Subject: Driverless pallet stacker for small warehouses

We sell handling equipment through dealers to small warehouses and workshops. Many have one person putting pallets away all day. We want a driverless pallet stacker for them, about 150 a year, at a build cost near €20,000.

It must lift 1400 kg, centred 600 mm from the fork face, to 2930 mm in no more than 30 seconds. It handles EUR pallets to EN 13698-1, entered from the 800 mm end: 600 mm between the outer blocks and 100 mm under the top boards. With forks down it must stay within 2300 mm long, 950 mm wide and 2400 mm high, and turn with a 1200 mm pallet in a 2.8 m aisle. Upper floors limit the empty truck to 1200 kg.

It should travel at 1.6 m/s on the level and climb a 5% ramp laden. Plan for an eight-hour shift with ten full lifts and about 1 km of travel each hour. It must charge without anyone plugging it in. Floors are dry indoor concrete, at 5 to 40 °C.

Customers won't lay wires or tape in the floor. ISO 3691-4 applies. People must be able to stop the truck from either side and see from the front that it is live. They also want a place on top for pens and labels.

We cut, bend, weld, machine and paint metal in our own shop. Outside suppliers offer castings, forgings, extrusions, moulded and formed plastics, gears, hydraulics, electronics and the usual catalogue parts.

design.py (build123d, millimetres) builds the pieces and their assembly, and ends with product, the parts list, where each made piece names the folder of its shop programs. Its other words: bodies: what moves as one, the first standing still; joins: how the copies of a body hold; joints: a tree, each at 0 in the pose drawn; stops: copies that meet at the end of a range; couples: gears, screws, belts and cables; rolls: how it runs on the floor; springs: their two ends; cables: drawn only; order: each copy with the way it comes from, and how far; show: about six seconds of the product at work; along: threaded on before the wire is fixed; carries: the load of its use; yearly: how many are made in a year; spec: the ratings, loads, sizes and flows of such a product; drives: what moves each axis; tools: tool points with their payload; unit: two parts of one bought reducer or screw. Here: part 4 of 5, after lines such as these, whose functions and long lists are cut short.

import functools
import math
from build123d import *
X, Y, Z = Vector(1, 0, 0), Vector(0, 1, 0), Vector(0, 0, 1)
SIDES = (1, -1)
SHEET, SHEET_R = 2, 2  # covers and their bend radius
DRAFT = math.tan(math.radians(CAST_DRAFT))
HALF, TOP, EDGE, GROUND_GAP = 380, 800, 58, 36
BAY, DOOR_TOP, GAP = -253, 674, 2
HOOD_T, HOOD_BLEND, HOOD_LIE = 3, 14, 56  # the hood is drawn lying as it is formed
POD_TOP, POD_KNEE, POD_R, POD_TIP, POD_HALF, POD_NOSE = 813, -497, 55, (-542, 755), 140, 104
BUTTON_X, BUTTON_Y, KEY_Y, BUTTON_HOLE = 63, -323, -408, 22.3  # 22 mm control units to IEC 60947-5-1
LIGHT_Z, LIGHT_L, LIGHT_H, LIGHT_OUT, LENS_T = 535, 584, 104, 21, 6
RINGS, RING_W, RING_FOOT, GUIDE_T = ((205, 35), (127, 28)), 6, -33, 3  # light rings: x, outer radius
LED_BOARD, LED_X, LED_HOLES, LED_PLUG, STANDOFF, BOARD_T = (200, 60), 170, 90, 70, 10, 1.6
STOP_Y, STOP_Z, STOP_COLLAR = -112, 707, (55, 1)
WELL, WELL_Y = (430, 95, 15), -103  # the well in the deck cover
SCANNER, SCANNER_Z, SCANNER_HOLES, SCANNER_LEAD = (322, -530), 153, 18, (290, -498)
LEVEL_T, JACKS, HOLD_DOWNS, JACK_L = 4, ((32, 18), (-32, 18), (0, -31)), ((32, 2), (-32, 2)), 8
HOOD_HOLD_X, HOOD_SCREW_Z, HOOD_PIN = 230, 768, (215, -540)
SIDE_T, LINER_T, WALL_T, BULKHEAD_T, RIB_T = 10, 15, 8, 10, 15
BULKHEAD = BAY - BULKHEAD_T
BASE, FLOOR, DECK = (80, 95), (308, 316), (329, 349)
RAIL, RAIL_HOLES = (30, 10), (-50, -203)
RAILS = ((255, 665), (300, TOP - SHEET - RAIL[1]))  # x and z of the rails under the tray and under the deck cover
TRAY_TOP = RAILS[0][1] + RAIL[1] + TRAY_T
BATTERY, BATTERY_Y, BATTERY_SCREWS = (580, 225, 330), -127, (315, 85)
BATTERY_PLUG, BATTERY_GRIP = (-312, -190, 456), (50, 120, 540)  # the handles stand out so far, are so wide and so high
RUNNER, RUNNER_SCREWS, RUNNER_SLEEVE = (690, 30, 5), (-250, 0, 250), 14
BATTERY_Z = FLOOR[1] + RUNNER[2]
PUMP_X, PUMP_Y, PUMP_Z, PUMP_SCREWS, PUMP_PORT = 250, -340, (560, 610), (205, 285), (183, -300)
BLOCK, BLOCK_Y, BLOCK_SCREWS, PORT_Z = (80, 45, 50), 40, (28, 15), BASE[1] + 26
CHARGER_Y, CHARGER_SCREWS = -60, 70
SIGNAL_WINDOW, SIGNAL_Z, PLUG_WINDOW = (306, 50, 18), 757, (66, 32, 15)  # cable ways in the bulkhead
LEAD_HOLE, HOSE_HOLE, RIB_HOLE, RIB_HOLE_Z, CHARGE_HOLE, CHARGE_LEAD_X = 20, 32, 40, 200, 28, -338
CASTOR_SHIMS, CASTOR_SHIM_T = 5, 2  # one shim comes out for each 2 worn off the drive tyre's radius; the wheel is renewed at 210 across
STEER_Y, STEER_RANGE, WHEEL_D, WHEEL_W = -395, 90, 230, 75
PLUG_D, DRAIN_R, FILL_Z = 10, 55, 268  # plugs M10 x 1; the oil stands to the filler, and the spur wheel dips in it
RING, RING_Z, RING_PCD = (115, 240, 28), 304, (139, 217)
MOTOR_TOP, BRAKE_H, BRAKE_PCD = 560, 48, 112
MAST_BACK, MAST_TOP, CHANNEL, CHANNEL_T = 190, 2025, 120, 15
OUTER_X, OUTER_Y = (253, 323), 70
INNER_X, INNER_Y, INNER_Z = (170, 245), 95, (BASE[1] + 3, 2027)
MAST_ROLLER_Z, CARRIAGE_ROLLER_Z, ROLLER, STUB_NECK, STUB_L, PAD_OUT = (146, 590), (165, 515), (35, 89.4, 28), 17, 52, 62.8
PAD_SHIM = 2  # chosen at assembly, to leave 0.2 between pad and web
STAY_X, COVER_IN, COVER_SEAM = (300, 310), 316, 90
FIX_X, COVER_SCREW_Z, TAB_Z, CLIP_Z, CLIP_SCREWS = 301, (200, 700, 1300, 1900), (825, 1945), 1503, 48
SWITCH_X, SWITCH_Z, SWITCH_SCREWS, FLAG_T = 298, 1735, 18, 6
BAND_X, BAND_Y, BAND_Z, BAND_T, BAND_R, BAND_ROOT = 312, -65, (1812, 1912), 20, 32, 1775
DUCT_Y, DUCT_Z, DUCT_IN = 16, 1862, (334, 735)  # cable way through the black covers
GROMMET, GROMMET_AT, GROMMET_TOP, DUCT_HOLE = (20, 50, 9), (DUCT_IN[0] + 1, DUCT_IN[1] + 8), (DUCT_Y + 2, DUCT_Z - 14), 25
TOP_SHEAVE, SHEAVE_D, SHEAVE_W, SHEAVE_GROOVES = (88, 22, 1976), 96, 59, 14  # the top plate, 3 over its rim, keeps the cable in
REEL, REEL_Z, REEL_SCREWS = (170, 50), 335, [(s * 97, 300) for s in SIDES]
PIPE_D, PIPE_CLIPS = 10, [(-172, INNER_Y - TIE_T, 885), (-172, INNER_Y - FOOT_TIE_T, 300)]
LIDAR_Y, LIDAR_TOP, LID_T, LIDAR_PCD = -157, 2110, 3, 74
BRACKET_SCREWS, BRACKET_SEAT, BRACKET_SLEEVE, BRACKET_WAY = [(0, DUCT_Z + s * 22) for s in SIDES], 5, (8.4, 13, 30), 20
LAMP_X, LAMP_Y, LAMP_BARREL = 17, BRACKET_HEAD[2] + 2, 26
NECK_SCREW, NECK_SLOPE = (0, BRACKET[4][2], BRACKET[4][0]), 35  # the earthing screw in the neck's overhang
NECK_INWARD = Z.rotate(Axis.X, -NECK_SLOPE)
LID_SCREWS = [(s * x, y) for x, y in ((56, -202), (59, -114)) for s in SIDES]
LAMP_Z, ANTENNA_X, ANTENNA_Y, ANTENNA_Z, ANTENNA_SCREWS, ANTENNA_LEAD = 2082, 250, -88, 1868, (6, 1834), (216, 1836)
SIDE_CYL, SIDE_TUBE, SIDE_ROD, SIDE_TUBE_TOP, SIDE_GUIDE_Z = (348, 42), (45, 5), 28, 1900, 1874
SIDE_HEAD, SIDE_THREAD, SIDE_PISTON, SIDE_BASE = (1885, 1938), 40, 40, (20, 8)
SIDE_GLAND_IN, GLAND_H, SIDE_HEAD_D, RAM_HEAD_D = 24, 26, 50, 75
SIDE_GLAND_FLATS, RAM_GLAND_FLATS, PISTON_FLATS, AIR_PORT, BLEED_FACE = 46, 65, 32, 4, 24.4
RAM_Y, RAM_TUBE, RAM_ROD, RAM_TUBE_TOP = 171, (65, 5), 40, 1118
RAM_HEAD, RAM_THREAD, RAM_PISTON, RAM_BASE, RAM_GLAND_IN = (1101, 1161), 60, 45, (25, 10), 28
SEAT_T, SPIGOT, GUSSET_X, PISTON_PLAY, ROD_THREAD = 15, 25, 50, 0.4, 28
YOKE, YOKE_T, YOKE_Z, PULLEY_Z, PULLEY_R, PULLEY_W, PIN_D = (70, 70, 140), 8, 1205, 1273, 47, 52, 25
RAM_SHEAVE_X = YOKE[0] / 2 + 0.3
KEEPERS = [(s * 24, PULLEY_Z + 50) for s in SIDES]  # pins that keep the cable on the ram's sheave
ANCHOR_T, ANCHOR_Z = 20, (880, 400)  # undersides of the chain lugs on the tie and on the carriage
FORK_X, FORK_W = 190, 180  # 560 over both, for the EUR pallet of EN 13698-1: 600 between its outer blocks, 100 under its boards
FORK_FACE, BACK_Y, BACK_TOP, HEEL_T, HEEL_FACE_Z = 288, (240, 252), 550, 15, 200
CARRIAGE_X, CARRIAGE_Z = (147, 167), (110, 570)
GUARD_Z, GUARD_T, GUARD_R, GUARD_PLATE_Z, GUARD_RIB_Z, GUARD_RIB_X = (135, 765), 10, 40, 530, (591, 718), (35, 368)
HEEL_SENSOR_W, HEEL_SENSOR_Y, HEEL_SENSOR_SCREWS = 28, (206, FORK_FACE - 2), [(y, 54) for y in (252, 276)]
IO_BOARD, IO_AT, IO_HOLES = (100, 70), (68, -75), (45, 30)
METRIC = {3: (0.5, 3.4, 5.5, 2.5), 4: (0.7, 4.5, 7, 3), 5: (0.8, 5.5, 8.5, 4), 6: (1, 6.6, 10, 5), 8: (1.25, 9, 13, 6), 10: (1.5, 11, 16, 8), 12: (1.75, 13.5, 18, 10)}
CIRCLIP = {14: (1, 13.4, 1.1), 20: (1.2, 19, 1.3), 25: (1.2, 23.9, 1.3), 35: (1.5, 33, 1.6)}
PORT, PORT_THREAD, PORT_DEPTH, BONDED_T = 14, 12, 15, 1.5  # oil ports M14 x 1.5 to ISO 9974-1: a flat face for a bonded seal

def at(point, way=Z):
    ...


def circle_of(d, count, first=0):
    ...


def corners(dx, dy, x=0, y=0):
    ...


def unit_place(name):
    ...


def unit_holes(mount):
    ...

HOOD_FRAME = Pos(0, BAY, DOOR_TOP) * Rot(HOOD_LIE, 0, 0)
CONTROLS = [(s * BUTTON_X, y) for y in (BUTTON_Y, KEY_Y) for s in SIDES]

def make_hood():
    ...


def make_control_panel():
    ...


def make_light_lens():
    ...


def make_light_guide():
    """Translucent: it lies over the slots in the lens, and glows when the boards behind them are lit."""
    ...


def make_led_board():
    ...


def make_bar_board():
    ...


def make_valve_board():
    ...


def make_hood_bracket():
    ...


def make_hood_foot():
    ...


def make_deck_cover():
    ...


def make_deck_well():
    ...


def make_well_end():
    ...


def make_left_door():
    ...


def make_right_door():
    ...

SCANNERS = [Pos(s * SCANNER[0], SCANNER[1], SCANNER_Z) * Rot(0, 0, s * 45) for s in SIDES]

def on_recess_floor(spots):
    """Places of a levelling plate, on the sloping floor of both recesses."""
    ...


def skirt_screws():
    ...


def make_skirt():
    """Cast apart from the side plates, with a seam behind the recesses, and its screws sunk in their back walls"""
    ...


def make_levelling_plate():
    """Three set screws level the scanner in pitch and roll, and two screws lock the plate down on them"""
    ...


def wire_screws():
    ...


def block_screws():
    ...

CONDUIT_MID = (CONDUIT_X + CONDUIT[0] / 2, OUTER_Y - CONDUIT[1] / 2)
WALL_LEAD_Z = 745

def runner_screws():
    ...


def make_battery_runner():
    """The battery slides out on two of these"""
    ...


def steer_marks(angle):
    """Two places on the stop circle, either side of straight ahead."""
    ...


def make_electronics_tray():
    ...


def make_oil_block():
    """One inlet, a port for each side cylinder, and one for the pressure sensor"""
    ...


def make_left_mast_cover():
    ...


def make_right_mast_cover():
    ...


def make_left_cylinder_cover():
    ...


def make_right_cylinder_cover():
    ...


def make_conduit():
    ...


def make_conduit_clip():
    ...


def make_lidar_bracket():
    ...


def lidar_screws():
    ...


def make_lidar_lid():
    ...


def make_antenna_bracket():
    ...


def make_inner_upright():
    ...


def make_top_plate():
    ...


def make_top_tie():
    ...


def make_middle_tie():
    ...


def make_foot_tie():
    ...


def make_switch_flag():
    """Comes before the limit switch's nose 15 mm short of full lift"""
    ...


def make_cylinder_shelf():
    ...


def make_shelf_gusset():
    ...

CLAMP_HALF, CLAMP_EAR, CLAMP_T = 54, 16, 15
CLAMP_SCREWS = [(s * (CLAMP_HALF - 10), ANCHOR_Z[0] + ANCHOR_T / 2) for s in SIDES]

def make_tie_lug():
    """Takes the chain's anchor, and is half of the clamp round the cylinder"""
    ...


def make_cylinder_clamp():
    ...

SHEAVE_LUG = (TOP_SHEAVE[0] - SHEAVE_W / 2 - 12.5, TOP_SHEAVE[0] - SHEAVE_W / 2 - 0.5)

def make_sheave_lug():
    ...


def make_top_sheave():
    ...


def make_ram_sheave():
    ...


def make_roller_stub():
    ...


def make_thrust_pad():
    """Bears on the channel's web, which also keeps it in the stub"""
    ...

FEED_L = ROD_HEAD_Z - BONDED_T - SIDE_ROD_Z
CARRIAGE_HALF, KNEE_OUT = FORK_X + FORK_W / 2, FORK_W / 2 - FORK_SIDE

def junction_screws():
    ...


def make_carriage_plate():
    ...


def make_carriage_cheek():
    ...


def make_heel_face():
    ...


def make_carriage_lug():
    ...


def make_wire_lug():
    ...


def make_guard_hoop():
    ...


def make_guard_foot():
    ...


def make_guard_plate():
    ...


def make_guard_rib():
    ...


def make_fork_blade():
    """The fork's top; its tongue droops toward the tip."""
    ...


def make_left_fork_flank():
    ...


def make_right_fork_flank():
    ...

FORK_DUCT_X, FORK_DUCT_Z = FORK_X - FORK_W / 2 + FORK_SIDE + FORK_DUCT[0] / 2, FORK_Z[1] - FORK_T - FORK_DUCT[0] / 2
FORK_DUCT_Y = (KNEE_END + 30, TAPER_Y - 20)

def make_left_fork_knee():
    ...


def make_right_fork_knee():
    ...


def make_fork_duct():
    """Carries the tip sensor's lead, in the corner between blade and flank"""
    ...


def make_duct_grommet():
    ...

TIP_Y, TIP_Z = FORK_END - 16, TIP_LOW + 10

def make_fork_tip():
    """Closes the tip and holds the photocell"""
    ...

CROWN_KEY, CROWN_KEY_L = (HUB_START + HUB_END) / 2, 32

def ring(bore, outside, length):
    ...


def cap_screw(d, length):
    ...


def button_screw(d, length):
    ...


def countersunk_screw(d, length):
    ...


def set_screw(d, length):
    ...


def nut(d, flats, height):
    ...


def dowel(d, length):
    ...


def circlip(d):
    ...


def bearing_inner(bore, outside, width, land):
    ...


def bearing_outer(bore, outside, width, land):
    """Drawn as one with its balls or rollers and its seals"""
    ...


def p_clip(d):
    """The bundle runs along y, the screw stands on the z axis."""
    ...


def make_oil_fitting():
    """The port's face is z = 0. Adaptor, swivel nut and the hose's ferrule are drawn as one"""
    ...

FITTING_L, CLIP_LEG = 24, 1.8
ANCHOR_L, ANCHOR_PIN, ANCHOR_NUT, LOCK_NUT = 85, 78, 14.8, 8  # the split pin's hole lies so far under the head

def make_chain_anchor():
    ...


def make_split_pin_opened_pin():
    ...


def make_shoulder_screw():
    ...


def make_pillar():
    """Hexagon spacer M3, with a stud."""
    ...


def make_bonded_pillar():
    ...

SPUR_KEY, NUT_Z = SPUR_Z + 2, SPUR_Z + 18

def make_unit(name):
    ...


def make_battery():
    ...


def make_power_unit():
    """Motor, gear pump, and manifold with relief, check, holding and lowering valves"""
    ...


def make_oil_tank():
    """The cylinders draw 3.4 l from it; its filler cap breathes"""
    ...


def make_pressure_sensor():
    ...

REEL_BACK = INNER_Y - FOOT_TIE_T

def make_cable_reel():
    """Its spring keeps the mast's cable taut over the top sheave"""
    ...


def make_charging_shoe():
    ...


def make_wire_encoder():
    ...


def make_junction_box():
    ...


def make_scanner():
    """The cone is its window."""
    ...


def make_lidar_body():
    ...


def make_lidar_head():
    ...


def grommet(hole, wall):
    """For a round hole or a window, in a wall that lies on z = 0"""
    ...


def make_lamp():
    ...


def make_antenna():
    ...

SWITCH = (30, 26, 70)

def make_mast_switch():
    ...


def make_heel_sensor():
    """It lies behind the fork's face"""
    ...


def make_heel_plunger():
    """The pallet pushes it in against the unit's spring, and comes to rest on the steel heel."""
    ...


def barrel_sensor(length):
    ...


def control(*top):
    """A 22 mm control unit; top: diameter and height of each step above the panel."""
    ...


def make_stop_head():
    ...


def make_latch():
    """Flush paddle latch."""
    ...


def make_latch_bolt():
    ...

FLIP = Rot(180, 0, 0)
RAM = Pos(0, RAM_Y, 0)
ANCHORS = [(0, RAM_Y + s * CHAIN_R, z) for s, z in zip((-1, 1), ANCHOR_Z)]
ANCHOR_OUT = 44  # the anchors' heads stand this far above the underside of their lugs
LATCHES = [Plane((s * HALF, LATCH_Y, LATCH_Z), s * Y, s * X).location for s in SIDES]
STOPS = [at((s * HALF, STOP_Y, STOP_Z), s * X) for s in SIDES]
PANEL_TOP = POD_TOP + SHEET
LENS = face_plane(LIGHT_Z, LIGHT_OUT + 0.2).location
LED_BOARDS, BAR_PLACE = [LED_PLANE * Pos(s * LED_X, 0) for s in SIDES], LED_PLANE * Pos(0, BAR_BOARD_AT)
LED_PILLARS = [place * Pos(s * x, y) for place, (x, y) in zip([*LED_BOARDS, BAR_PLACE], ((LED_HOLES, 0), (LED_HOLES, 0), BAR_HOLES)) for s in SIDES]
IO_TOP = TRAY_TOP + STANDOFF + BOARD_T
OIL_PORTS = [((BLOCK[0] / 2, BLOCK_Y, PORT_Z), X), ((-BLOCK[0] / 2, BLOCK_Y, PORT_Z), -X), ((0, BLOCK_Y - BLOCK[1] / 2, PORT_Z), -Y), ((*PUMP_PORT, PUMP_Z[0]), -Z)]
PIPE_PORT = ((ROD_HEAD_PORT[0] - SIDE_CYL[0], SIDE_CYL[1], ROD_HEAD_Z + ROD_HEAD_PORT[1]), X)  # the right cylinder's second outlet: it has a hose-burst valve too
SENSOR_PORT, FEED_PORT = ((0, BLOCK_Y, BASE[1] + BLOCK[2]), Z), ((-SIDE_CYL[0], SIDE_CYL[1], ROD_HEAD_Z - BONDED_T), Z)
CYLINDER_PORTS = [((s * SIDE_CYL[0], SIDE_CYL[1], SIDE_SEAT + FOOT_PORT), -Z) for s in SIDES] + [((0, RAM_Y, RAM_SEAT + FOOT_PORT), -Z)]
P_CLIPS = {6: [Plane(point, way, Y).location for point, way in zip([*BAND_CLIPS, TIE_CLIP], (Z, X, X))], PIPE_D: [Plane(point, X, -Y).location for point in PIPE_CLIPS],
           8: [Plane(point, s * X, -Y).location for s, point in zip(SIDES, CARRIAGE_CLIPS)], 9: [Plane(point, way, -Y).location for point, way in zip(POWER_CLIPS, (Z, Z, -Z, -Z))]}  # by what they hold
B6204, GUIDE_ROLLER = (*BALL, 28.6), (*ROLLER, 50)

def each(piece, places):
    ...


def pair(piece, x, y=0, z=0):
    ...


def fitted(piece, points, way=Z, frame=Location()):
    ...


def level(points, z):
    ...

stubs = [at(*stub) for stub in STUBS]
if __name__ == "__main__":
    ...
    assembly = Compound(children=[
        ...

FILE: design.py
        at((RAM_SHEAVE_X, RAM_Y, PULLEY_Z), X) * make_ram_sheave(),  # Ram sheave-1
        *fitted(dowel(8, 70), [(YOKE[0] / 2 - YOKE_T, y, z) for y, z in KEEPERS], X, RAM),  # Keeper pin

        *each(make_inner_upright(), [Pos(0, INNER_Y + CHANNEL / 2, 0) * Rot(0, 0, 90 - 90 * s) for s in SIDES]),  # Inner upright
        Location() * make_top_plate(),  # Top plate-1
        Location() * make_top_tie(),  # Top tie-1
        Location() * make_middle_tie(),  # Middle tie-1
        Location() * make_foot_tie(),  # Foot tie-1
        *pair(make_switch_flag(), SWITCH_X - 38),  # Switch flag
        Location() * make_cylinder_shelf(),  # Cylinder shelf-1
        *pair(make_shelf_gusset(), GUSSET_X),  # Shelf gusset
        Location() * make_tie_lug(),  # Tie lug-1
        Pos(0, RAM_Y, CLAMP_SCREWS[0][1]) * make_cylinder_clamp(),  # Cylinder clamp-1
        *fitted(cap_screw(6, 30), [(x, RAM_Y + CLAMP_EAR, z) for x, z in CLAMP_SCREWS], Y),  # Clamp screw, thread lock
        Location() * make_sheave_lug(),  # Sheave lug-1
        at((SHEAVE_LUG[1] + 0.5, *TOP_SHEAVE[1:]), X) * make_top_sheave(),  # Top sheave-1
        at((SHEAVE_LUG[1], *TOP_SHEAVE[1:]), X) * make_shoulder_screw(),  # Sheave screw, thread lock-1
        Location() * make_cable_reel(),  # Cable reel-1
        *fitted(cap_screw(6, 16), [(x, REEL_BACK - 4, z) for x, z in REEL_SCREWS], -Y),  # Reel screw, thread lock
        *each(make_roller_stub(), stubs),  # Roller stub
        *each(bearing_inner(*GUIDE_ROLLER), [place * Pos(0, 0, STUB_NECK) for place in stubs]),  # Mast roller inner ring
        *each(bearing_outer(*GUIDE_ROLLER), [place * Pos(0, 0, STUB_NECK) for place in stubs]),  # Mast roller
        *each(circlip(ROLLER[0]), [place * Pos(0, 0, STUB_NECK + ROLLER[2]) for place in stubs]),  # Roller circlip
        *each(ring(20.2, 28, PAD_SHIM), [place * Pos(0, 0, STUB_L) for place in stubs]),  # Pad shim
        *each(make_thrust_pad(), stubs),  # Thrust pad
        *fitted(make_chain_anchor(), [(x, y, z + ANCHOR_OUT) for x, y, z in ANCHORS]),  # Chain anchor
        *fitted(nut(16, 24, ANCHOR_NUT), [(x, y, z + dz) for x, y, z in ANCHORS for dz in (-ANCHOR_NUT, ANCHOR_T)]),  # Anchor nut
        *fitted(nut(16, 24, LOCK_NUT), [(x, y, z - ANCHOR_NUT - LOCK_NUT) for x, y, z in ANCHORS]),  # Anchor lock nut
        *each(make_split_pin_opened_pin(), [Plane((x + 8, y, z + ANCHOR_OUT - ANCHOR_PIN), Y, X).location for x, y, z in ANCHORS]),  # Anchor split pin

        Location() * make_carriage_plate(),  # Carriage plate-1
        *pair(make_carriage_cheek(), sum(CARRIAGE_X) / 2),  # Carriage cheek
        *pair(make_left_fork_knee(), FORK_X),  # Left fork knee
        *pair(make_right_fork_knee(), FORK_X),  # Right fork knee
        *pair(make_heel_face(), FORK_X, FORK_FACE - HEEL_T / 2),  # Heel face
        Location() * make_carriage_lug(),  # Carriage lug-1
        Location() * make_wire_lug(),  # Wire lug-1
        Location() * make_guard_hoop(),  # Guard hoop-1
        *each(make_guard_foot(), [Pos((s - 1) * (CARRIAGE_HALF + HALF - GUARD_T) / 2, 0, 0) for s in SIDES]),  # Guard foot
        Location() * make_guard_plate(),  # Guard plate-1
        *each(make_guard_rib(), [Pos(s * sum(GUARD_RIB_X) / 2, 0, z) for s, z in zip(SIDES, GUARD_RIB_Z)]),  # Guard rib
        *pair(make_fork_blade(), FORK_X),  # Fork blade
        *pair(make_left_fork_flank(), FORK_X),  # Left fork flank
        *pair(make_right_fork_flank(), FORK_X),  # Right fork flank
        *pair(make_fork_tip(), FORK_X),  # Fork tip
        *pair(make_fork_duct(), FORK_DUCT_X, 0, FORK_DUCT_Z),  # Fork duct
        *each(make_duct_grommet(), [Plane((s * FORK_DUCT_X, y, FORK_DUCT_Z), X, -t * Y).location for y, t in zip(FORK_DUCT_Y, SIDES) for s in SIDES]),  # Duct grommet
        *fitted(barrel_sensor(45), [(s * FORK_X, TIP_Y + 5, TIP_Z) for s in SIDES], -Y),  # Fork tip sensor
        *each(nut(12, 17, 4), [Pos(x, y, DECK[1]) for x, y in steer_marks(STEER_RANGE)] + [Pos(s * FORK_X, TIP_Y - 3, TIP_Z) * Rot(90, 0, 0) for s in SIDES]),  # Sensor nut
        *pair(make_heel_sensor(), CARRIAGE_HALF + HEEL_SENSOR_W / 2),  # Pallet sensor
        *pair(make_heel_plunger(), CARRIAGE_HALF + HEEL_SENSOR_W / 2),  # Pallet sensor plunger
        *each(cap_screw(5, 40), [at((s * (CARRIAGE_HALF + HEEL_SENSOR_W), y, z), s * X) for s in SIDES for y, z in HEEL_SENSOR_SCREWS]),  # Pallet sensor screw
        Location() * make_junction_box(),  # Junction box-1
        *fitted(cap_screw(5, 12), [(x, BACK_Y[0] - 4, z) for x, z in junction_screws()], -Y),  # Junction screw, thread lock

        Pos(0, BLOCK_Y, BASE[1]) * make_oil_block(),  # Oil block-1
        *fitted(cap_screw(6, 60), level(block_screws(), BASE[1] + BLOCK[2])),  # Oil block screw
        *each(make_oil_fitting(), [at(*port) for port in OIL_PORTS]),  # Hose fitting
        at(*SENSOR_PORT) * make_pressure_sensor(),  # Pressure sensor-1
        *each(ring(14.7, 22, BONDED_T), [at(*port) for port in [*CYLINDER_PORTS, *OIL_PORTS, PIPE_PORT, SENSOR_PORT, FEED_PORT]]),  # Port seal
        Location() * make_power_unit(),  # Power unit-1
        Location() * make_oil_tank(),  # Power unit tank-1
        *fitted(cap_screw(10, 25), [(x, BAY, sum(PUMP_Z) / 2) for x in PUMP_SCREWS], Y),  # Power unit screw, thread lock
        Location() * make_wire_encoder(),  # Lift height encoder-1
        *fitted(cap_screw(6, 16), level(wire_screws(), BASE[1] + 4)),  # Height encoder screw, thread lock
        Pos(0, CHARGER_Y, BASE[0]) * make_charging_shoe(),  # Charging contacts-1
        *fitted(cap_screw(6, 16), [(s * CHARGER_SCREWS, CHARGER_Y, BASE[0] - 6) for s in SIDES], -Z),  # Charging screw, thread lock
        *each(make_battery_runner(), [Pos(0, BATTERY_Y + s * BATTERY_SCREWS[1], FLOOR[1]) for s in SIDES]),  # Battery runner
        *fitted(countersunk_screw(4, 12), level(runner_screws(), BATTERY_Z - 0.52)),  # Runner screw, thread lock
        *fitted(ring(8.4, RUNNER_SLEEVE, RUNNER[2]), level(corners(*BATTERY_SCREWS, 0, BATTERY_Y), FLOOR[1])),  # Runner sleeve
        Location() * make_battery(),  # Battery-1
        *fitted(cap_screw(8, 20), level(corners(*BATTERY_SCREWS, 0, BATTERY_Y), BATTERY_Z + 4)),  # Battery screw, thread lock
        Location() * make_electronics_tray(),  # Electronics tray-1
        *fitted(cap_screw(5, 16), [(s * RAILS[0][0], y, TRAY_TOP) for s in SIDES for y in RAIL_HOLES]),  # Tray screw
        unit_place("Traction drive") * make_unit("Traction drive"),  # Traction drive-1
        unit_place("Main contactor") * make_unit("Main contactor"),  # Main contactor-1
        unit_place("Main fuse") * make_unit("Main fuse"),  # Main fuse-1
        unit_place("Steering drive") * make_unit("Steering drive"),  # Steering drive-1
        unit_place("Pump drive") * make_unit("Pump drive"),  # Pump drive-1
        unit_place("Horn") * make_unit("Horn"),  # Horn-1
        unit_place("Computer") * make_unit("Computer"),  # Computer-1
        unit_place("Safety controller") * make_unit("Safety controller"),  # Safety controller-1
        unit_place("Network switch") * make_unit("Network switch"),  # Network switch-1
        unit_place("Converter") * make_unit("Converter"),  # Converter-1
        unit_place("Key relay") * make_unit("Key relay"),  # Key relay-1
        *fitted(cap_screw(5, 12), [p - 4 * Y for p in unit_holes("wall")], -Y),  # Bulkhead screw, thread lock
        *fitted(cap_screw(5, 12), [p + 4 * Z for p in unit_holes("tray")]),  # Electronics screw
        *fitted(make_pillar(), level(corners(*IO_HOLES, *IO_AT), TRAY_TOP)),  # Board pillar
        Pos(*IO_AT, IO_TOP - BOARD_T) * make_valve_board(),  # Valve board-1
        *fitted(cap_screw(3, 6), level(corners(*IO_HOLES, *IO_AT), IO_TOP)),  # Valve board screw

        Location() * make_left_mast_cover(),  # Left mast cover-1
        Location() * make_right_mast_cover(),  # Right mast cover-1
        *fitted(button_screw(6, 12), [(s * FIX_X, MAST_BACK + SHEET, z) for s in SIDES for z in COVER_SCREW_Z], Y),  # Mast cover screw
        Location() * make_left_cylinder_cover(),  # Left cylinder cover-1
        Location() * make_right_cylinder_cover(),  # Right cylinder cover-1
        *fitted(button_screw(6, 12), [(s * FIX_X, OUTER_Y - SHEET, z) for s in SIDES for z in TAB_Z], -Y),  # Cylinder cover screw
        *each(grommet(GROMMET, SHEET), [Plane(*place).location for s in SIDES for place in (((s * GROMMET_AT[0], 0, GROMMET_AT[1]), X, Y), ((s * COVER_IN, *GROMMET_TOP), Y, s * X))]),  # Cable grommet
        *fitted(grommet(LEAD_HOLE, WALL_T), [(s * CONDUIT_MID[0], 0, WALL_LEAD_Z) for s in SIDES], Y),  # Wall grommet
        Pos(CHARGE_LEAD_X, BATTERY_Y, FLOOR[0]) * grommet(CHARGE_HOLE, WALL_T),  # Floor grommet-1
        at((-FORK_X - RIB_T / 2, CHARGER_Y, RIB_HOLE_Z), X) * grommet(RIB_HOLE, RIB_T),  # Rib grommet-1
        Pos(*PUMP_PORT, DECK[0]) * grommet(HOSE_HOLE, DECK[1] - DECK[0]),  # Hose grommet-1
        Plane((BATTERY_PLUG[0], BULKHEAD, BATTERY_PLUG[2]), X, Y).location * grommet(PLUG_WINDOW, BULKHEAD_T),  # Battery grommet-1
        Plane((0, BULKHEAD, SIGNAL_Z), X, Y).location * grommet(SIGNAL_WINDOW, BULKHEAD_T),  # Window grommet-1
        *each(grommet(DUCT_HOLE, BAND_T), [at((s * BAND_X, DUCT_Y, DUCT_Z), -s * X) for s in SIDES]),  # Band grommet
        *each(p_clip(6), P_CLIPS[6]),  # Cable clip
        *each(p_clip(PIPE_D), P_CLIPS[PIPE_D]),  # Pipe clip
        *each(p_clip(8), P_CLIPS[8]),  # Carriage clip
        *each(p_clip(9), P_CLIPS[9]),  # Power clip
        *each(cap_screw(4, 6), [place * Pos(0, 0, CLIP_LEG) for places in P_CLIPS.values() for place in places]),  # Cable clip screw, thread lock
        *pair(make_conduit(), *CONDUIT_MID),  # Conduit
        *each(make_conduit_clip(), [Pos(0, 0, CLIP_Z) * Rot(0, 90 - 90 * s, 0) for s in SIDES]),  # Conduit clip
        *fitted(button_screw(6, 12), [(s * FIX_X, OUTER_Y - SHEET, CLIP_Z + t * CLIP_SCREWS) for s in SIDES for t in SIDES], -Y),  # Clip screw
        *pair(make_mast_switch(), SWITCH_X, OUTER_Y, SWITCH_Z),  # Mast limit switch
        *fitted(cap_screw(5, 40), [(s * SWITCH_X, OUTER_Y - SWITCH[1], SWITCH_Z + t * SWITCH_SCREWS) for s in SIDES for t in SIDES], -Y),  # Switch screw
        Location() * make_lidar_bracket(),  # Lidar bracket-1
        *fitted(ring(*BRACKET_SLEEVE), [(x, BAND_Y - BRACKET_SEAT, z) for x, z in BRACKET_SCREWS], -Y),  # Bracket sleeve
        *fitted(cap_screw(8, 50), [(x, BAND_Y - BRACKET_SEAT - BRACKET_SLEEVE[2], z) for x, z in BRACKET_SCREWS], -Y),  # Bracket screw, thread lock
        at(NECK_SCREW, -NECK_INWARD) * countersunk_screw(4, 10),  # Neck screw-1
        Location() * make_lidar_lid(),  # Lidar lid-1
        *fitted(countersunk_screw(3, 10), level(LID_SCREWS, LIDAR_TOP + LID_T)),  # Lid screw
        *fitted(countersunk_screw(3, 10), level(lidar_screws(), LIDAR_TOP + LID_T)),  # Lidar screw
        Pos(0, LIDAR_Y, LIDAR_TOP) * make_lidar_body(),  # Navigation lidar body-1
        Pos(0, LIDAR_Y, LIDAR_TOP) * make_lidar_head(),  # Navigation lidar window-1
        at((LAMP_X, LAMP_Y, LAMP_Z), -Y) * make_lamp(),  # Warning lamp-1
        Pos(ANTENNA_X, 0, 0) * make_antenna_bracket(),  # Antenna bracket-1
        *fitted(cap_screw(5, 12), [(ANTENNA_X + s * ANTENNA_SCREWS[0], BAND_Y - 3, ANTENNA_SCREWS[1]) for s in SIDES], -Y),  # Antenna screw
        Pos(ANTENNA_X, ANTENNA_Y, ANTENNA_Z) * make_antenna(),  # Antenna-1
        Pos(ANTENNA_X, ANTENNA_Y, ANTENNA_Z - 8) * nut(10, 16, 5),  # Antenna nut-1

        Location() * make_skirt(),  # Skirt-1
        *fitted(cap_screw(10, 25), skirt_screws(), -Y),  # Skirt screw, thread lock
        *each(make_levelling_plate(), SCANNERS),  # Levelling plate
        *each(make_scanner(), SCANNERS),  # Safety scanner
        *each(countersunk_screw(4, 10), [place * Pos(s * SCANNER_HOLES, 0, -LEVEL_T) * FLIP for place in SCANNERS for s in SIDES]),  # Scanner screw, thread lock
        *fitted(set_screw(4, JACK_L), [p + (JACK_L + 1.5 * DRAFT) * Z for p in on_recess_floor(JACKS)]),  # Levelling screw, thread lock
        *each(cap_screw(4, 14), [place * Pos(*spot) for place in SCANNERS for spot in HOLD_DOWNS]),  # Hold-down screw, thread lock
        HOOD_FRAME * make_hood(),  # Hood-1
        *pair(make_hood_bracket(), HOOD_HOLD_X),  # Hood bracket
        *pair(make_hood_foot(), HOOD_PIN[0]),  # Hood foot
        *fitted(cap_screw(5, 16), [(s * HOOD_HOLD_X, BAY, HOOD_SCREW_Z) for s in SIDES], Y),  # Hood screw
        Location() * make_control_panel(),  # Control panel-1
        *fitted(control((30, 9), (22, 14)), level(CONTROLS[:2], PANEL_TOP)),  # Push button
        Pos(*CONTROLS[2], PANEL_TOP) * control((44, 7), (28, 22)),  # Mode selector-1
        Pos(*CONTROLS[3], PANEL_TOP) * control((44, 3)),  # Charge gauge-1
        *fitted(nut(22, 27, 5), level(CONTROLS, POD_TOP - HOOD_T - 5)),  # Control nut
        LENS * make_light_lens(),  # Light lens-1
        LENS * Pos(0, 0, LENS_T - GUIDE_T) * make_light_guide(),  # Light guide-1
        *each(make_led_board(), LED_BOARDS),  # LED board
        BAR_PLACE * make_bar_board(),  # Bar board-1
        *each(make_bonded_pillar(), [place * Pos(0, 0, BOARD_T + STANDOFF) * FLIP for place in LED_PILLARS]),  # Bonded pillar
        *each(cap_screw(3, 6), [place * FLIP for place in LED_PILLARS]),  # LED board screw
        Location() * make_left_door(),  # Left door-1
        Location() * make_right_door(),  # Right door-1
        *each(make_latch(), LATCHES),  # Door latch
        *each(make_latch_bolt(), LATCHES),  # Door latch bolt
        Location() * make_deck_cover(),  # Deck cover-1
        *fitted(button_screw(5, 10), [(s * RAILS[1][0], y, TOP) for s in SIDES for y in RAIL_HOLES]),  # Deck screw
        Pos(0, WELL_Y, 0) * make_deck_well(),  # Deck well-1
        *pair(make_well_end(), (WELL[0] + SHEET) / 2, WELL_Y),  # Well end
        *each(ring(BUTTON_HOLE, *STOP_COLLAR), STOPS),  # Emergency stop collar
        *each(control((30, 12), (22, 18)), [place * Pos(0, 0, STOP_COLLAR[1]) for place in STOPS]),  # Emergency stop body
        *each(make_stop_head(), [place * Pos(0, 0, STOP_COLLAR[1]) for place in STOPS]),  # Emergency stop button
        *each(nut(22, 27, 5), [place * Pos(0, 0, -SHEET - 5) for place in STOPS]),  # Emergency stop nut
    ])


# ---------------------------------------------------------------- bill of materials

YELLOW, BLACK, GREY, ZINC, STEEL, DARK = "#f7c315 paint", "#262626 paint", "#4b4b4b paint", "zinc steel", "steel", "blackened steel"
PLASTIC, RUBBER, ALLOY, RED, TYRE = "black plastic", "black rubber", "aluminium", "#d01818 plastic", "#303030 plastic"
S235, S355, DC01, C45, AL, ROD = "mild steel S235", "structural steel S355", "steel DC01", "steel C45", "aluminium 6061-T6", "hardened shaft steel"
GEAR_STEEL, TOUGH, IRON, POM = "case-hardening steel 16MnCr5", "alloy steel 42CrMo4", "ductile iron", "acetal (POM)"


def thread(male, d, pitch, starts, way, length):
    return [{"male": male, "d": d, "pitch": pitch, "from": list(p), "to": list(Vector(p) + way * length)} for p in starts]


def tapped(d, starts, way, length, pitch=None):
    return thread(False, d, pitch or METRIC[d][0], starts, way, length)


def stud(d, pitch, length, top=0):
    return thread(True, d, pitch, [(0, 0, top)], -Z, length)


def head_thread(d, pitch, span, tube_top):
    return tapped(d, [(0, 0, span[1] - span[0] - 8)], -Z, span[1] - tube_top - 2 * AIR_PORT - 12, pitch)


# name: count, material, finish, planned threads
MADE = {
    "Base plate": (1, S355, BLACK), "Leg": (2, S355, BLACK), "Wheel cheek": (4, S355, BLACK), "Rear wall": (1, S235, YELLOW), "Leg rib": (2, S355, BLACK), "Liner": (2, S235, BLACK),
    "Battery floor": (1, S235, BLACK), "Bulkhead": (1, S235, BLACK), "Left side plate": (1, S235, BLACK), "Right side plate": (1, S235, BLACK), "Drive deck": (1, S355, BLACK),
    "Skirt lug": (2, S235, BLACK), "Bay strut": (4, S235, BLACK), "Left outer upright": (1, S355, YELLOW), "Right outer upright": (1, S355, YELLOW), "Mast stay": (2, S235, YELLOW),
    "Cylinder seat": (2, S355, YELLOW), "Cylinder guide": (2, S235, YELLOW), "Mast band": (1, S235, YELLOW),
    "Rocker plate": (4, S355, ZINC), "Load axle": (4, C45, STEEL), "Rocker pin": (2, TOUGH, ZINC),
    "Gear case": (1, IRON, GREY), "Case cover": (1, AL, ALLOY), "Wheel shaft": (1, TOUGH, STEEL), "Shaft spacer": (1, C45, STEEL), "End washer": (1, C45, STEEL), "Bearing spacer": (1, C45, STEEL),
    "Spur wheel": (1, GEAR_STEEL, STEEL), "Motor pinion": (1, GEAR_STEEL, STEEL), "Gear pot": (1, IRON, GREY), "Steering gear": (1, TOUGH, STEEL), "Steering pinion": (1, GEAR_STEEL, STEEL),
    "Side cylinder base": (2, S355, BLACK), "Side cylinder tube": (2, S355, BLACK), "Side cylinder rod": (1, ROD, "chrome"), "Side piston": (2, "cast iron", STEEL),
    "Side cylinder head": (2, S355, BLACK, head_thread(SIDE_THREAD, 1.5, SIDE_HEAD, SIDE_TUBE_TOP)), "Side gland": (2, IRON, ZINC, stud(SIDE_THREAD, 1.5, SIDE_GLAND_IN - 11, -11)),
    "Centre cylinder base": (1, S355, BLACK), "Centre cylinder tube": (1, S355, BLACK), "Centre cylinder rod": (1, ROD, "chrome"), "Centre piston": (1, "cast iron", STEEL),
    "Centre cylinder head": (1, S355, ZINC, head_thread(RAM_THREAD, 2, RAM_HEAD, RAM_TUBE_TOP)), "Centre gland": (1, IRON, ZINC, stud(RAM_THREAD, 2, RAM_GLAND_IN - 11, -11)),
    "Pulley yoke": (1, S355, ZINC), "Yoke saddle": (1, S355, ZINC), "Pulley pin": (1, TOUGH, STEEL), "Chain pulley": (1, C45, ZINC), "Ram sheave": (1, AL, ALLOY), "Top sheave": (1, POM, PLASTIC),
    "Inner upright": (2, S355, BLACK), "Top plate": (1, S355, YELLOW), "Top tie": (1, S355, BLACK), "Middle tie": (1, S355, BLACK), "Foot tie": (1, S355, BLACK), "Cylinder shelf": (1, S355, BLACK),
    "Shelf gusset": (2, S355, BLACK), "Switch flag": (2, S235, BLACK), "Tie lug": (1, S355, BLACK), "Cylinder clamp": (1, S235, BLACK), "Sheave lug": (1, S235, BLACK), "Roller stub": (8, S355, BLACK), "Thrust pad": (8, POM, PLASTIC),
    "Carriage plate": (1, S355, BLACK), "Carriage cheek": (2, S355, BLACK), "Left fork knee": (2, S355, GREY), "Right fork knee": (2, S355, GREY), "Heel face": (2, S355, GREY), "Carriage lug": (1, S355, BLACK),
    "Wire lug": (1, S235, BLACK), "Guard hoop": (1, S235, BLACK), "Guard foot": (2, S235, BLACK), "Guard plate": (1, S235, BLACK), "Guard rib": (2, S235, YELLOW),
    "Fork blade": (2, S355, GREY), "Left fork flank": (2, S355, GREY), "Right fork flank": (2, S355, GREY), "Fork tip": (2, S235, GREY),
    "Oil block": (1, AL, ALLOY), "Electronics tray": (1, "aluminium 5052-H32", ALLOY), "Valve board": (1, "FR4", "green plastic"), "LED board": (2, "FR4", PLASTIC),
    "Left mast cover": (1, DC01, YELLOW), "Right mast cover": (1, DC01, YELLOW), "Left cylinder cover": (1, DC01, BLACK), "Right cylinder cover": (1, DC01, BLACK),
    "Conduit": (2, S235, BLACK), "Conduit clip": (2, DC01, BLACK), "Lidar bracket": (1, "aluminium A356", YELLOW), "Lidar lid": (1, "aluminium 5052-H32", YELLOW), "Antenna bracket": (1, DC01, BLACK),
    "Skirt": (1, IRON, BLACK), "Levelling plate": (2, S235, BLACK), "Hood": (1, "ABS", YELLOW), "Hood bracket": (2, S235, ZINC), "Hood foot": (2, DC01, ZINC), "Control panel": (1, DC01, BLACK),
    "Light lens": (1, "acrylic", "#0a0a0a plastic"), "Light guide": (1, "acrylic", "#55c832 plastic"), "Left door": (1, DC01, BLACK), "Right door": (1, DC01, BLACK), "Deck cover": (1, DC01, YELLOW),
    "Deck well": (1, DC01, YELLOW), "Well end": (2, DC01, YELLOW), "Bar board": (1, "FR4", PLASTIC), "Mast foot": (2, S355, BLACK), "Battery runner": (2, POM, PLASTIC), "Fork duct": (2, S235, GREY),
    "Feed rod": (1, ROD, "chrome", tapped(PORT, [(0, 0, FEED_L)], -Z, PORT_THREAD, 1.5)), "Rod head": (1, C45, ZINC, stud(PORT, 1.5, PORT_THREAD - 3, -3)),
    "Deck lug": (4, S355, BLACK), "Deck shim": (4, DC01, ZINC), "Castor shim": (2 * CASTOR_SHIMS, DC01, ZINC),
}

# name: count, catalogue name
STANDARD = {
    "Keeper pin": (2, "ISO2338 8x70"), "Hood pin": (2, "ISO2338 8x30"), "Steering stop": (2, "ISO2338 16x40"), "Pot dowel": (2, "ISO2338 8x24"), "Steering pin": (1, "ISO2338 16x35"),
    "Deck lug screw": (8, "ISO4762 M10x40"), "Castor screw": (8, "ISO4762 M8x35"), "Cover screw": (6, "ISO4762 M6x20"), "Shaft screw": (1, "ISO4762 M10x25"), "Wheel screw": (5, "ISO4762 M10x25"), "Case screw": (4, "ISO4762 M8x25"),
    "Pot screw": (6, "ISO4762 M8x60"), "Gear screw": (6, "ISO4762 M10x25"), "Ring screw": (12, "ISO4762 M8x35"), "Motor screw": (6, "ISO4762 M10x25"), "Brake screw": (3, "ISO4762 M6x60"),
    "Encoder screw": (2, "ISO4762 M4x12"), "Servo screw": (4, "ISO4762 M6x25"), "Piston screw": (3, "ISO4762 M12x45"), "Rod screw": (2, "ISO10642 M12x45"), "Yoke screw": (1, "ISO4762 M12x35"), "Clamp screw": (2, "ISO4762 M6x30"),
    "Pallet sensor screw": (4, "ISO4762 M5x40"), "Junction screw": (2, "ISO4762 M5x12"), "Oil block screw": (2, "ISO4762 M6x60"), "Power unit screw": (2, "ISO4762 M10x25"),
    "Height encoder screw": (2, "ISO4762 M6x16"), "Charging screw": (2, "ISO4762 M6x16"), "Battery screw": (4, "ISO4762 M8x20"), "Runner screw": (6, "ISO10642 M4x12"), "Reel screw": (2, "ISO4762 M6x16"), "Tray screw": (4, "ISO4762 M5x16"),
    "Bulkhead screw": (len(unit_holes("wall")), "ISO4762 M5x12"), "Electronics screw": (len(unit_holes("tray")), "ISO4762 M5x12"), "Valve board screw": (4, "ISO4762 M3x6"),
    "Mast cover screw": (8, "ISO7380 M6x12"), "Cylinder cover screw": (4, "ISO7380 M6x12"), "Clip screw": (4, "ISO7380 M6x12"), "Switch screw": (4, "ISO4762 M5x40"), "Bracket screw": (2, "ISO4762 M8x50"),
    "Neck screw": (1, "ISO10642 M4x10"), "Lid screw": (4, "ISO10642 M3x10"), "Lidar screw": (3, "ISO10642 M3x10"), "Antenna screw": (2, "ISO4762 M5x12"), "Skirt screw": (4, "ISO4762 M10x25"),
    "Scanner screw": (4, "ISO10642 M4x10"), "Levelling screw": (6, f"ISO4026 M4x{JACK_L}"), "Hold-down screw": (4, "ISO4762 M4x14"),
    "Hood screw": (2, "ISO4762 M5x16"), "Bleed screw": (2, "ISO4762 M5x6"), "Cable clip screw": (11, "ISO4762 M4x6"), "LED board screw": (6, "ISO4762 M3x6"), "Deck screw": (4, "ISO7380 M5x10"),
    "Anchor nut": (4, "ISO4032 M16"), "Anchor lock nut": (2, "ISO4035 M16"), "Antenna nut": (1, "ISO4035 M10"),
    "Load bearing outer ring": (8, "BEARING 6204"), "Load bearing inner ring": (8, "BEARING 6204"),
    "Cover O-ring": (1, "ORING 123x2"), "Motor O-ring": (1, "ORING 77x2"), "Side gland O-ring": (2, "ORING 39x2"),
}

CASTOR = "sprung swivel castor 125 x 44, polyurethane, 500 kg, 10 mm of travel to a hard stop, compression spring 47 N/mm, wire 7, outside 49, 7 active coils, free length 112"
TAPER_BEARING = "taper roller bearing 30207 A, ISO 355, 35 x 72 x 18.25, 51 kN"
PINION_BEARING = "taper roller bearing 30204 A, ISO 355, 20 x 47 x 15.25, 27 kN"
BEVEL_SET = "spiral bevel reducer set 7:40, module 3, lapped, case-hardened"
SLEWING = "bolted crossed roller bearing 115 x 240 x 28, static 135 kN"
MOTOR = "AC traction motor 24 V 1.8 kW, 11 N m up to its base speed of 1540 rpm, constant power from there to 3100 rpm, with shaft seal and thermistor"
BRAKE = "spring-applied motor brake 16 N m, 24 V 30 W, enclosed, with encoder seat"
SERVO_UNIT = "servo gearmotor 24 V 400 W, planetary gearbox 25:1, 29 N m at its output, absolute encoder with two separate channels"
MAST_ROLLER = "mast roller bearing 35 x 89.4 x 28, sealed, full complement, crowned, outside graded in steps of 0.5, static 60 kN"
POWER_UNIT = "hydraulic power unit 24 V 3 kW, 8.3 l/min, relief set to 160 bar, check and holding valves, pressure-compensated proportional lowering valve, 5.4 l tank with filler and breather"
LIDAR = "navigation lidar 360 degrees, 30 m, 24 V, Ethernet, flat base 84 across, 64 high in all"
STOP = "emergency stop button 22 mm with yellow collar, twist release, 2 NC"
PALLET_SENSOR = "pallet sensor in a metal case, sprung plunger with 34 mm of travel, inductive, 24 V"
FITTING_THREAD, CONTROL_THREAD = stud(PORT, 1.5, PORT_THREAD, BONDED_T), stud(22, 1.5, 16)

def clip_name(d):
    t, groove, width = CIRCLIP[d]
    return f"shaft circlip DIN 471 {d} x {t}, groove {groove} x {width}"


def key_name(width, length):
    return f"parallel key DIN6885 A {width} x {min(width, 8)} x {length}, steel C45"


# name: count, what is ordered, finish, grams, threads
BOUGHT = {
    "Load wheel": (4, "polyurethane load roller 76 x 74, steel core for 6204, 600 kg", TYRE, 780), "Load shim": (8, "shim ring 20 x 28 x 2, steel, DIN 988", STEEL, 5),
    "Pad shim": (8, "shim ring 20 x 28 x 2, steel, DIN 988", STEEL, 5), "Pinion shim": (3, "shim ring 20 x 28 x 1, steel, DIN 988", STEEL, 2.4), "Wheel shaft shim": (2, "shim ring 35 x 45 x 1, steel, DIN 988", STEEL, 5),
    "Rocker circlip": (2, clip_name(20), DARK, 2), "Motor circlip": (1, clip_name(14), DARK, 1), "Steering circlip": (1, clip_name(20), DARK, 2), "Cylinder circlip": (3, clip_name(25), DARK, 2),
    "Pulley circlip": (1, clip_name(25), DARK, 2), "Roller circlip": (8, clip_name(35), DARK, 4),
    "Crown key": (2, key_name(10, CROWN_KEY_L), STEEL, 19), "Spur key": (1, key_name(6, 25), STEEL, 7), "Motor key": (1, key_name(5, 16), STEEL, 3), "Brake key": (1, key_name(6, 18), STEEL, 5),
    "Steering key": (1, key_name(6, 18), STEEL, 5),
    "Castor column": (2, CASTOR, ZINC, 1750), "Castor spring": (2, CASTOR, DARK, 350), "Castor plunger": (2, CASTOR, ZINC, 800), "Castor fork": (2, CASTOR, ZINC, 1200), "Castor wheel": (2, CASTOR, TYRE, 1300),
    "Pinion nut": (1, "self-locking thin nut M16 x 2, all metal, 24 across flats", ZINC, 20, tapped(16, [(0, 0, 0)], Z, 8, 2)),
    "Sensor nut": (4, "lock nut M12 x 1, 17 across flats", ZINC, 4, tapped(12, [(0, 0, 0)], Z, 4, 1)),
    "Wheel shaft seal": (1, "radial shaft seal DIN 3760 A 40 x 62 x 7, NBR", RUBBER, 20), "Taper bearing cup": (2, TAPER_BEARING, STEEL, 105), "Taper bearing cone": (2, TAPER_BEARING, STEEL, 220),
    "Pinion bearing cup": (2, PINION_BEARING, STEEL, 40), "Pinion bearing cone": (2, PINION_BEARING, STEEL, 80),
    "Oil plug": (2, "taper screw plug DIN906 M10x1, steel, hexagon socket 5", DARK, 4, stud(PLUG_D, 1, 8)),
    "Crown wheel": (1, BEVEL_SET, STEEL, 1300), "Bevel pinion": (1, BEVEL_SET, STEEL, 330, stud(16, 2, 10, NUT_Z + 9)), "Drive wheel": (1, "polyurethane drive wheel 230 x 75, 5 holes on 80, 1200 kg", TYRE, 6000),
    "Slewing bearing inner ring": (1, SLEWING, STEEL, 3100, tapped(10, level(circle_of(RING_PCD[0], 12), 0), Z, RING[2])),
    "Slewing bearing outer ring": (1, SLEWING, STEEL, 3700, tapped(8, level(circle_of(RING_PCD[1], 12, 15), 0), Z, RING[2])),
    "Traction motor stator": (1, MOTOR, ALLOY, 10500, tapped(6, level(circle_of(BRAKE_PCD, 3, 90), MOTOR_TOP), -Z, 15)), "Traction motor rotor": (1, MOTOR, STEEL, 4800),
    "Brake body": (1, BRAKE, DARK, 3000, tapped(4, [(s * 33, 0, BRAKE_H) for s in SIDES], -Z, 12)), "Brake disc": (1, BRAKE, STEEL, 300),
    "Traction encoder": (1, "incremental safety encoder 1024 lines, two separate channels, hollow shaft 10, 24 V", PLASTIC, 120),
    "Steering servo": (1, SERVO_UNIT, DARK, 3300), "Steering servo output": (1, SERVO_UNIT, STEEL, 700),
    "Steering limit switch": (2, "inductive proximity switch M12, 24 V, 4 mm", ZINC, 25, stud(12, 1, 42, 42)),
    "Side rod seal": (2, "hydraulic rod seal 28 x 36 x 6, polyurethane u-cup, 400 bar", RUBBER, 4), "Side wiper": (2, "rod wiper seal 28 x 36 x 5, metal-cased", RUBBER, 5),
    "Centre wiper": (1, "rod wiper seal 40 x 50 x 5, metal-cased", RUBBER, 8), "Breather": (1, "sintered bronze breather plug M5, flush", "brass", 1, stud(5, 0.8, 6)),
    "Bleed ring": (2, "flat sealing ring DIN 7603 5 x 9 x 1, copper, for M5", "copper", 0.4),
    "Piston screw seal": (1, "bonded seal M12, 12.7 x 18 x 1.5, nitrile, 400 bar", ZINC, 1.2), "Port seal": (10, "bonded seal M14, 14.7 x 22 x 1.5, nitrile, 400 bar", ZINC, 1.8),
    "Piston seal": (1, "hydraulic piston seal 45 x 55 x 7, polyurethane u-cup, 400 bar", RUBBER, 5),
    "Hose-burst valve": (4, "hose-burst valve M14 x 1.5 for hose or 10 mm pipe, shuts at an outflow of 16 l/min, 250 bar", ZINC, 60, FITTING_THREAD), "Hose fitting": (4, "stud fitting M14 x 1.5 for hose or 10 mm pipe, ISO 8434-1, 250 bar", ZINC, 50, FITTING_THREAD),
    "Pulley bush": (2, "wrapped composite bush 25 x 28 x 25", STEEL, 24), "Sheave screw": (1, "shoulder screw ISO 7379 16 x 60, M12", DARK, 140, stud(12, 1.75, 18)),
    "Mast roller": (8, MAST_ROLLER, STEEL, 900), "Mast roller inner ring": (8, MAST_ROLLER, STEEL, 200),
    "Chain anchor": (2, "leaf chain anchor bolt M16 for BL566, cross-drilled 4 at its tip", DARK, 235, stud(16, 2, ANCHOR_L)), "Anchor split pin": (2, "opened split pin ISO1234 4 x 25, in 16 mm pin, zinc-plated steel", ZINC, 2.9),
    "Fork tip sensor": (2, "photoelectric sensor M12, 24 V, 300 mm", PLASTIC, 25, stud(12, 1, 37, 37)), "Pallet sensor": (2, PALLET_SENSOR, BLACK, 300), "Pallet sensor plunger": (2, PALLET_SENSOR, "#e8e8e8 plastic", 70),
    "Pressure sensor": (1, "pressure sensor 250 bar, M14 x 1.5, 24 V, 4 to 20 mA", STEEL, 80, FITTING_THREAD),
    "Cable reel": (1, "enclosed spring cable reel, 2 m of travel, 15 N, slip ring with 5 gold-plated ways for 24 V and CAN", PLASTIC, 1600),
    "Runner sleeve": (4, "spacer sleeve 8.4 x 14 x 5, steel", ZINC, 4), "Bracket sleeve": (2, "spacer sleeve 8.4 x 13 x 30, steel", ZINC, 18),
    "Junction box": (1, "sensor junction box, 4 inputs, CAN, 24 V", PLASTIC, 220),
    "Power unit": (1, POWER_UNIT, ALLOY, 13700, tapped(10, [(x, BULKHEAD, sum(PUMP_Z) / 2) for x in PUMP_SCREWS], -Y, 20) + tapped(PORT, [(*PUMP_PORT, PUMP_Z[0])], Z, 14, 1.5)),
    "Power unit tank": (1, POWER_UNIT, "#e0dcc8 plastic", 5000),
    "Lift height encoder": (1, "draw-wire absolute encoder 5 m, 24 V, CAN", ALLOY, 1100), "Charging contacts": (1, "charging current collector, 2 poles of 100 A and a pilot contact", "copper", 900),
    "Battery": (1, "LiFePO4 battery 25.6 V 210 Ah, with two handles, BMS protection with shunt and CAN, thermistor, plug with signal contacts, and a switched and fused charge port", "#3c4450 paint", 60000),
    "Traction drive": (1, "AC motor controller 24 V 200 A, CAN, safe torque off", PLASTIC, 1400), "Main contactor": (1, "two-pole main contactor 24 V 400 A with fused outlets", PLASTIC, 900),
    "Main fuse": (1, "fuse 250 A in holder", PLASTIC, 180), "Steering drive": (1, "servo driver 24 V 30 A, CAN, safe torque off", PLASTIC, 450), "Horn": (1, "horn and voice unit 24 V 5 W", PLASTIC, 150),
    "Pump drive": (1, "DC pump motor controller 24 V 200 A, speed control, CAN, safe torque off, current-regulated 2 A output for a proportional valve", PLASTIC, 800),
    "Computer": (1, "fanless navigation computer with IMU, 24 V 40 W", ALLOY, 1400), "Safety controller": (1, "safety controller 24 V 6 W, two channels, 4 A outputs, safe speed and angle inputs, analogue input, CAN", "#f0d000 plastic", 700),
    "Network switch": (1, "Ethernet switch with Wi-Fi client, 24 V 6 W", PLASTIC, 350), "Converter": (1, "isolated DC-DC converter 24 V to 24 V 240 W, fused", ALLOY, 400),
    "Key relay": (1, "off-delay relay 24 V 30 A, opens 30 s after its control contact, under 1 mA when off", PLASTIC, 120),
    "Board pillar": (4, "hexagon spacer M3 x 10, male-female", "brass", 2, stud(3, 0.5, 6) + tapped(3, [(0, 0, STANDOFF)], -Z, 7)),
    "Bonded pillar": (6, "bonding standoff M3 x 10", ZINC, 6, tapped(3, [(0, 0, STANDOFF)], -Z, 7)),
    "Mast limit switch": (2, "inductive limit switch with a 12 mm nose, 24 V, 6 mm, 2 NC", PLASTIC, 80),
    "Cable grommet": (4, "oval grommet for a slot 20 x 50 in 2 mm, rubber EPDM", RUBBER, 3), "Wall grommet": (2, "grommet for a hole 20 in 8 mm, rubber EPDM", RUBBER, 2),
    "Floor grommet": (1, "grommet for a hole 28 in 8 mm, rubber EPDM", RUBBER, 3), "Rib grommet": (1, "grommet for a hole 40 in 15 mm, rubber EPDM", RUBBER, 7),
    "Hose grommet": (1, "grommet for a hole 32 in 20 mm, rubber NBR", RUBBER, 7), "Band grommet": (2, "grommet for a hole 25 in 20 mm, rubber EPDM", RUBBER, 6),
    "Duct grommet": (4, "push-in grommet for a square tube 10 x 1.5, rubber EPDM", RUBBER, 0.3),
    "Battery grommet": (1, "grommet strip for 10 mm, 170 long, rubber EPDM", RUBBER, 7), "Window grommet": (1, "grommet strip for 10 mm, 680 long, rubber EPDM", RUBBER, 28),
    "Pipe clip": (2, "rubber-lined P-clip DIN 3016 10 x 9", ZINC, 7), "Carriage clip": (2, "rubber-lined P-clip DIN 3016 8 x 9", ZINC, 6), "Cable clip": (3, "rubber-lined P-clip DIN 3016 6 x 9", ZINC, 5),
    "Power clip": (4, "rubber-lined P-clip DIN 3016 9 x 9", ZINC, 6),
    "Navigation lidar body": (1, LIDAR, PLASTIC, 170, tapped(3, [(x, y - LIDAR_Y, 0) for x, y in lidar_screws()], -Z, 10)), "Navigation lidar window": (1, LIDAR, "#b01820 plastic", 130),
    "Warning lamp": (1, "LED indicator lamp 16 mm, red, 24 V 0.5 W, barrel 26 long, with leads", "#901414 plastic", 22, stud(16, 1, LAMP_BARREL)), "Antenna": (1, "Wi-Fi antenna, stud mount M10", PLASTIC, 70, stud(10, 1.5, 16)),
    "Safety scanner": (2, "safety laser scanner 270 degrees, 24 V 4 W", PLASTIC, 170, tapped(4, [(s * SCANNER_HOLES, 0, 0) for s in SIDES], Z, 9)),
    "Push button": (2, "illuminated push button 22 mm, 24 V", "#1e3a24 plastic", 35, CONTROL_THREAD), "Mode selector": (1, "key selector switch 22 mm, 24 V, off, manual and automatic, 2 contact blocks", PLASTIC, 60, CONTROL_THREAD),
    "Charge gauge": (1, "battery charge gauge 22 mm, 24 V, CAN", PLASTIC, 35, CONTROL_THREAD),
    "Control nut": (4, "mounting nut M22 x 1.5", PLASTIC, 2, tapped(22, [(0, 0, 0)], Z, 5, 1.5)), "Emergency stop nut": (2, "mounting nut M22 x 1.5", PLASTIC, 2, tapped(22, [(0, 0, 0)], Z, 5, 1.5)),
    "Emergency stop collar": (2, STOP, "#f0b800 plastic", 3), "Emergency stop body": (2, STOP, PLASTIC, 42, CONTROL_THREAD), "Emergency stop button": (2, STOP, RED, 15),
    "Door latch": (2, "flush paddle latch 102 x 58", "chrome", 160), "Door latch bolt": (2, "latch back clip with sprung bolt", ZINC, 120),
}
COUNT = {name: row[0] for name, row in {**MADE, **STANDARD, **BOUGHT}.items()}
# These take medium-strength thread lock; none of them touches the hood or the lens.
LOCKED = {f"{kind} screw" for kind in ("Deck lug", "Castor", "Cover", "Shaft", "Wheel", "Case", "Pot", "Gear", "Ring", "Motor", "Brake", "Encoder", "Servo", "Piston", "Rod", "Yoke", "Clamp", "Sheave", "Power unit", "Battery",
                                       "Height encoder", "Charging", "Skirt", "Bracket", "Junction", "Levelling", "Hold-down", "Scanner", "Runner", "Reel", "Bulkhead", "Cable clip")}


def full_name(name):
    return name + ", thread lock" * (name in LOCKED)


def piece_list():
    pieces = {name: {"bought": what} for name, (_, what) in STANDARD.items()}
    for name in ("Bracket screw", "Neck screw", "Clip screw"):
        pieces[name]["finish"] = ZINC
    for name, (_, *row) in MADE.items():
        pieces[name] = {"folder": name.lower().replace(" ", "_"), **dict(zip(("material", "finish", "threads"), row))}
    for name, (_, *row) in BOUGHT.items():
        pieces[name] = dict(zip(("bought", "finish", "grams", "threads"), row))
        if row[1] == RUBBER:
            pieces[name]["material"] = "rubber"
        if "circlip" in name:
            pieces[name] |= {"material": "spring steel", "flexible": True}
    pieces["Anchor split pin"] |= {"material": "mild steel", "set": True}  # it goes in straight, and its legs are then bent apart
    return {full_name(name): piece for name, piece in pieces.items()}


def copies(names):
    """'Leg, Liner-2, Roller stub-5..8' gives every leg, one liner and four stubs."""
    found = []
    for name in names.split(", "):
        stem, _, numbers = (name, "", f"1..{COUNT[name]}") if name in COUNT else name.rpartition("-")
        first, _, last = numbers.partition("..")
        found += [f"{full_name(stem)}-{k}" for k in range(int(first), int(last or first) + 1)]
    return found


def joined(how, *pairs):
    """The copies of the first are shared out evenly among those of the second."""
    joins = []
    for first, second in pairs:
        a, b = copies(first), copies(second)
        count = max(len(a), len(b))
        joins += [[a[k * len(a) // count], b[k * len(b) // count], how] for k in range(count)]
    return joins


# ---------------------------------------------------------------- bodies, joins, joints

HANDS = ("left", "right")
ON_STUBS = "Roller stub-{0}, Mast roller inner ring-{0}, Roller circlip-{0}, Pad shim-{0}, Thrust pad-{0}"
CARRIAGE_WELDMENT = "Carriage plate, Carriage cheek, Left fork knee, Right fork knee, Heel face, Carriage lug, Wire lug, Guard hoop, Guard foot, Guard plate, Guard rib, Fork blade, Left fork flank, Right fork flank, Fork tip, Fork duct"
BODIES = {
    "chassis": ["Base plate-1"],
    "steering": copies("Gear case, Case cover, Cover O-ring, Cover screw, Wheel shaft seal, Taper bearing cup, Pinion bearing cup, Gear pot, Oil plug, Case screw, Pot screw, Pot dowel, Steering gear, Steering pin, "
                       "Slewing bearing inner ring, Gear screw, Traction motor stator, Motor O-ring, Motor screw, Brake body, Brake screw, Traction encoder, Encoder screw"),
    "drive wheel": copies("Taper bearing cone, Wheel shaft, Wheel shaft shim, Crown key, Crown wheel, Shaft spacer, End washer, Shaft screw, Drive wheel, Wheel screw"),
    "bevel shaft": copies("Bevel pinion, Pinion bearing cone, Pinion shim, Bearing spacer, Spur key, Spur wheel, Pinion nut"),
    "traction rotor": copies("Traction motor rotor, Motor key, Motor pinion, Motor circlip, Brake key, Brake disc"),
    "steering pinion": copies("Steering servo output, Steering key, Steering pinion, Steering circlip"),
    "inner mast": copies("Inner upright, Top plate, Top tie, Middle tie, Foot tie, Switch flag, Cylinder shelf, Shelf gusset, Tie lug, Cylinder clamp, Clamp screw, Sheave lug, Sheave screw, Chain anchor-1, Anchor nut-1..2, "
                         "Anchor lock nut-1, Anchor split pin-1, Side cylinder rod, Feed rod, Rod head, Hose-burst valve-4, Port seal-8, Port seal-10, Side piston, Cable reel, Reel screw, Pipe clip, "
                         "Piston screw-1..2, Rod screw, Centre cylinder base, Centre cylinder tube, Centre cylinder head, Centre gland, Centre wiper, Breather, Cylinder circlip-3, "
                         "Hose-burst valve-3, Port seal-3, Cable clip-3, Cable clip screw-3..5, " + ON_STUBS.format("1..4")),
    "ram": copies("Centre cylinder rod, Centre piston, Piston seal, Piston screw seal, Piston screw-3, Pulley yoke, Yoke saddle, Yoke screw, Pulley pin, Pulley circlip, Keeper pin"),
    "carriage": copies(CARRIAGE_WELDMENT + ", Duct grommet, Fork tip sensor, Sensor nut-3..4, Pallet sensor, Pallet sensor screw, Junction box, Junction screw, Chain anchor-2, Anchor nut-3..4, "
                       "Anchor lock nut-2, Anchor split pin-2, Carriage clip, Cable clip screw-6..7, " + ON_STUBS.format("5..8")),
    "chain pulley": copies("Chain pulley, Pulley bush"), "ram sheave": ["Ram sheave-1"], "top sheave": ["Top sheave-1"],
    **{f"mast roller {k}": [f"Mast roller-{k}"] for k in range(1, 9)},
    **{f"load wheel {k}": copies(f"Load wheel-{k}, Load bearing outer ring-{2 * k - 1}..{2 * k}") for k in range(1, 5)},
}
for k, side in enumerate(HANDS, 1):
    two, four = f"{2 * k - 1}..{2 * k}", f"{4 * k - 3}..{4 * k}"
    BODIES[f"{side} rocker"] = copies(f"Rocker plate-{two}, Load axle-{two}, Load bearing inner ring-{four}, Load shim-{four}")
    BODIES[f"{side} castor"], BODIES[f"{side} castor wheel"] = [f"Castor fork-{k}"], [f"Castor wheel-{k}"]
    BODIES[f"{side} castor plunger"], BODIES[f"{side} pallet sensor"] = [f"Castor plunger-{k}"], [f"Pallet sensor plunger-{k}"]

SIDE_PLATES, OUTER_UPRIGHTS = "Left side plate, Right side plate", "Left outer upright, Right outer upright"
KNEES, FLANKS = [", ".join(f"{side} fork {part}-{k}" for k in (1, 2) for side in ("Left", "Right")) for part in ("knee", "flank")]
# All welds are MAG; those on the cylinders are pressure-tight, those at the fork blades' shoulders bevelled, welded through and dressed flush.
JOINS = [
    *joined("weld", ("Leg", "Base plate"), ("Mast foot", "Leg"), ("Mast foot", "Base plate"), ("Deck well", "Deck cover"), ("Well end", "Deck well"), ("Fork duct", "Fork blade"),
            ("Wheel cheek", "Leg"), ("Rear wall", "Base plate"), ("Leg rib", "Base plate"), ("Leg rib", "Rear wall"), ("Liner", "Base plate"), ("Battery floor", "Leg rib"),
            ("Battery floor", "Rear wall"), ("Battery floor", "Liner"), ("Bulkhead", "Battery floor"), (SIDE_PLATES, "Liner"), (SIDE_PLATES, "Bulkhead"), ("Deck lug-1..2", "Bulkhead"), ("Deck lug-3..4", SIDE_PLATES),
            ("Skirt lug", SIDE_PLATES), ("Bay strut", "Rear wall"), ("Bay strut", "Bulkhead"), (OUTER_UPRIGHTS, "Base plate"), ("Mast stay", OUTER_UPRIGHTS), ("Mast stay", "Rear wall"),
            ("Cylinder seat", "Mast stay"), ("Cylinder seat", "Rear wall"), ("Cylinder seat", OUTER_UPRIGHTS), ("Cylinder guide", OUTER_UPRIGHTS), ("Mast band", OUTER_UPRIGHTS),
            ("Side cylinder base", "Side cylinder tube"), ("Side cylinder head", "Side cylinder tube"), ("Centre cylinder base", "Centre cylinder tube"), ("Centre cylinder head", "Centre cylinder tube"),
            ("Top plate", "Inner upright"), ("Top tie", "Inner upright"), ("Middle tie", "Inner upright"), ("Foot tie", "Inner upright"), ("Cylinder shelf", "Foot tie"), ("Shelf gusset", "Foot tie"),
            ("Shelf gusset", "Cylinder shelf"), ("Tie lug", "Middle tie"), ("Switch flag", "Inner upright"), ("Yoke saddle", "Pulley yoke"), ("Sheave lug", "Top plate"), ("Roller stub-1..4", "Inner upright"), ("Roller stub-5..8", "Carriage cheek"),
            ("Carriage cheek", "Carriage plate"), (KNEES, "Carriage plate"), (KNEES, "Heel face"), (KNEES, "Fork blade"), (KNEES, FLANKS), (FLANKS, "Carriage plate"),
            ("Carriage lug", "Carriage plate"), ("Wire lug", "Carriage plate"), ("Guard foot", "Left fork flank-1, Right fork flank-2"), ("Guard foot", "Guard hoop"),
            ("Guard plate", "Guard hoop"), ("Guard plate", "Carriage plate"), ("Guard rib", "Guard plate"), ("Left fork flank", "Fork blade"), ("Right fork flank", "Fork blade"),
            ("Fork tip", "Fork blade"), ("Conduit clip", "Conduit")),
